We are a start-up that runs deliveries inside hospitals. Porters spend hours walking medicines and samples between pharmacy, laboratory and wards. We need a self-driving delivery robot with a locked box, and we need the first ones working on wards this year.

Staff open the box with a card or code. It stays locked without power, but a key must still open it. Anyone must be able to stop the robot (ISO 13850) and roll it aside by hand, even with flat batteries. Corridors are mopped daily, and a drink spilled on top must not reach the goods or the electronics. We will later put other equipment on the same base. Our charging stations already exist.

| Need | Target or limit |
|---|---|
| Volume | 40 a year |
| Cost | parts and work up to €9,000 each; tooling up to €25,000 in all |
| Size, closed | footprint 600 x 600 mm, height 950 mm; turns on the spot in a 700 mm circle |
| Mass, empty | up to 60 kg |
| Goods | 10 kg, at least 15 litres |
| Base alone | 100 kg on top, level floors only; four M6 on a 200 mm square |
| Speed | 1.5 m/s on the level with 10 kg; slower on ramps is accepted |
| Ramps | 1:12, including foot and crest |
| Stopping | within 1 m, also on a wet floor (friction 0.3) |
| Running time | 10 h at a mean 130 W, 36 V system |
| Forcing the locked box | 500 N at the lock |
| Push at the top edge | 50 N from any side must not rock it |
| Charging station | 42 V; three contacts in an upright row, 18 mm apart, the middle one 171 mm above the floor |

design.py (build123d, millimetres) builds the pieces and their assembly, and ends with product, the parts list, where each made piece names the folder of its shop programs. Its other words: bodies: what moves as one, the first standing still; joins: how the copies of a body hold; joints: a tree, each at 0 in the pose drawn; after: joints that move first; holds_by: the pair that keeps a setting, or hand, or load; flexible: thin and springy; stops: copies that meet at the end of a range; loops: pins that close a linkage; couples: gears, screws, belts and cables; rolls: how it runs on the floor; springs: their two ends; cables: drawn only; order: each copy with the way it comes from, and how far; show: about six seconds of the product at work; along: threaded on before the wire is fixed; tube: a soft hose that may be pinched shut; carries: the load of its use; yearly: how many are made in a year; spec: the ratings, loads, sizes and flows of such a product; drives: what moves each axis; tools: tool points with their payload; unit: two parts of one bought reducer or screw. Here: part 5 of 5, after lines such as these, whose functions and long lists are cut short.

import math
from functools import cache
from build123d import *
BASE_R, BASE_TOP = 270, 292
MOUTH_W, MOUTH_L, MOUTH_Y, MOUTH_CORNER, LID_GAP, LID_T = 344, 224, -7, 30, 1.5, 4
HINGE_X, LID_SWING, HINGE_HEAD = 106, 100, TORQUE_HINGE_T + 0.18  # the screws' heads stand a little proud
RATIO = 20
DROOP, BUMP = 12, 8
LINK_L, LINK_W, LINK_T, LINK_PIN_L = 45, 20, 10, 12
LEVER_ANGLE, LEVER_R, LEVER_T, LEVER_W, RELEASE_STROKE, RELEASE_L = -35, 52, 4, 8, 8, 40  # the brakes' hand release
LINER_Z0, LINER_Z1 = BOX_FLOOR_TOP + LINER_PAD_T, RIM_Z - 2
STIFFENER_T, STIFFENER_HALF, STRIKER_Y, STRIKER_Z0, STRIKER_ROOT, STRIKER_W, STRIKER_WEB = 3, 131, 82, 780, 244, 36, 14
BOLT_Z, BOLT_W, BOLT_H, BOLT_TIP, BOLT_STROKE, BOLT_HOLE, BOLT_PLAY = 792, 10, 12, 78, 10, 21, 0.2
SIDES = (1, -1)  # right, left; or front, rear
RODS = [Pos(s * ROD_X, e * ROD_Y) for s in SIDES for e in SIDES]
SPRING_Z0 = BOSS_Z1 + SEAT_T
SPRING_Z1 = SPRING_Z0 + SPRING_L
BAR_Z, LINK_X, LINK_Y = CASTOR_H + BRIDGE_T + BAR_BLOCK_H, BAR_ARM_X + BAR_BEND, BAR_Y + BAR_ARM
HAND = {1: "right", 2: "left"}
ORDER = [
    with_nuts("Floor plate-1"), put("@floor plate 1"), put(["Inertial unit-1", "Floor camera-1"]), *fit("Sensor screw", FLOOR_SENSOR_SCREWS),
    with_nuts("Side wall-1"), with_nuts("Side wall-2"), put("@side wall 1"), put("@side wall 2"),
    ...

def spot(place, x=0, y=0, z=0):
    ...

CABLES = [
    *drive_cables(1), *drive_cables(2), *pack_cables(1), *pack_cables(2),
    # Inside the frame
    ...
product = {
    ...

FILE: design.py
    "stops": [
        *[stop for k, hand in HAND.items() for n in (2 * k - 1, 2 * k) for stop in (
            {"joint": f"{hand} suspension", "at": -DROOP, "between": [f"Wheel carrier-{k}", f"Droop buffer-{n}"]},
            {"joint": f"{hand} suspension", "at": BUMP, "between": [f"Spring seat-{n}", f"Buffer-{n}"]})],
        {"joint": "lid", "at": 0, "between": ["Lid-1", "Lid gasket-1"]},
        *[{"joint": "lid", "at": LID_SWING, "between": [f"Hinge leaf-{k}", f"Hinge base-{k}"]} for k in HAND],
    ],
    "loops": [{"between": [f"{hand} link", "anti-roll bar"], "at": [s * (LINK_X + LINK_T / 2), LINK_Y, BAR_Z], "axis": [1, 0, 0]} for hand, s in zip(HAND.values(), SIDES)],
    "couples": [
        *[couple for k, hand in HAND.items() for couple in (
            {"follows": f"{hand} rotor", "drive": f"{hand} wheel", "ratio": RATIO, "between": [f"Gearbox input-{k}", f"Gearbox output-{k}"], "unit": True},
            {"follows": f"{hand} brake lever", "drive": "brake release", "ratio": math.degrees(1 / LEVER_R), "cable": True})],
        {"follows": "latch release", "drive": "key release", "ratio": 1, "cable": True},
    ],
    "springs": [{"copy": f"Spring-{n}", "from": [f"{HAND[(n + 1) // 2]} carrier", list(spot(p, z=SPRING_Z0))], "to": ["frame", list(spot(p, z=SPRING_Z1))]} for n, p in enumerate(RODS, 1)],
    "rolls": {"along": [0, 1, 0], "wheels": [[f"{hand} wheel", f"Tyre-{k}"] for k, hand in HAND.items()] + [[f"roller {k}", f"Castor roller-{k}"] for k in range(1, 5)]},
    "drives": [
        *[{"joint": f"{hand} wheel", "by": [f"Motor stator-{k}", f"Motor rotor-{k}"], "rated": 7, "peak": 15, "speed": 873, "brake": True} for k, hand in HAND.items()],
        {"joint": "latch", "by": ["Latch body-1", "Latch bolt-1"], "rated": 5, "peak": 10, "speed": 50},
    ],
    "tools": [{"on": "Liner-1", "at": [0, MOUTH_Y, LINER_Z0 + 100], "payload_kg": 10}],
    "carries": [{"on": ["Liner-1"], "newtons": 100}, {"on": ["Top plate-1"], "newtons": 780}],  # with pedestal, box and goods, the base's 100 kg
    # 36 V, 1440 Wh: two packs, each with its own protection. Each pack's plus (red) runs through one pole of the isolator on the panel, which makes the robot dead whatever the controller does.
    # On the power board each has a 15 A fuse and a two-way transistor switch, open when the pack is plugged in.
    # The controller reads each pack's voltage and thermistor, closes the fuller pack softly, and the other once the two are within 0.5 V; the computer is told which are on.
    # The panel's latching button wakes the controller; let out, it has both switches opened. Dock and charger wake it too, so the fan runs while the packs charge.
    # 42 V, 9 A: dock contacts and charging socket, each through an ideal diode and a 15 A fuse, so no current can leave by them. The controller measures both; their sense poles bear 42 V.
    # 36 V, 4 A rated and 9 A for a second: each servo drive, through a 10 A fuse. It feeds its motor (orange, 12 A peak) and reads encoder and Hall sensors (grey); CAN (violet) runs from the computer through both.
    # 24 V, 0.7 A: safety relay and, through its delayed contacts and the drives' brake outputs, the two brakes (red). The charger plug's third pole shuts this rail off, so the robot can't drive off on its cable.
    # The relay's two channels (yellow) run through both stop buttons and the release knob.
    # The box's button has cores and tracks of its own in supply lead and boards; other equipment must bring its own button on the same plug.
    # The relay's instant contacts make the drives ramp down at 1.5 m/s2; 1.1 s later the delayed ones take
    # torque and brake current away. Drives and encoders stay awake, the signal contact tells the controller, and only the reset button starts the drives again.
    # The release knob lifts both brakes by lined Bowden cables (black), each with its own adjuster, with or without power. The key lock under the box draws the latch's bolt in the same way.
    # 36 V, 10 A: add-on outlet to the box board, which makes 12 V for latch and screen and 5 V for reader and lid sensor. 36 V, 1.3 A: computer.
    # The box counts as locked, and the robot may drive, only while the lid sensor sees the striker's magnet and the latch's switch has the bolt out.
    # 12 V, 1 A: laser scanner and fan. 5 V, 1 A: lamp strips, sonars, status display and the board's controller.
    # Computer: laser by Ethernet; floor camera, inertial unit and power board by USB; the screen, with depth camera, service port and box board on its hub, by USB-C; speaker; two antennas.
    # All leads of the base cover end in one plug, behind the rear skirt; rear skirt and box shells have service loops. On each board, plugs that fit each other carry the same.
    "cables": CABLES,
    "order": ORDER,
    "show": [
        {"move": {"roll": 50, **{f"swivel {k}": 180 for k in range(1, 5)}}, "seconds": 0.4},
        {"move": {"roll": 600}, "seconds": 1.6},
        {"move": {"latch": BOLT_STROKE}, "seconds": 0.3},
        {"move": {"lid": LID_SWING}, "seconds": 1.2},
        {"move": {"lid": 0}, "seconds": 1.2},
        {"move": {"latch": 0}, "seconds": 0.3},
        {"move": {"roll": 550, **{f"swivel {k}": 0 for k in range(1, 5)}}, "seconds": 0.4},
        {"move": {"roll": 0}, "seconds": 1.6},
    ],
    "spec": {
        "size": [2 * BASE_R, 2 * BASE_R, 877], "volts": 36, "watts": 130, "run_hours": 10,
        "grams": 52000,
        "loads": [{"on": "Lid stiffener-1", "newtons": 500, "way": [0, 0, 1], "at": [0, STRIKER_Y, BOLT_Z]}],
    },
}
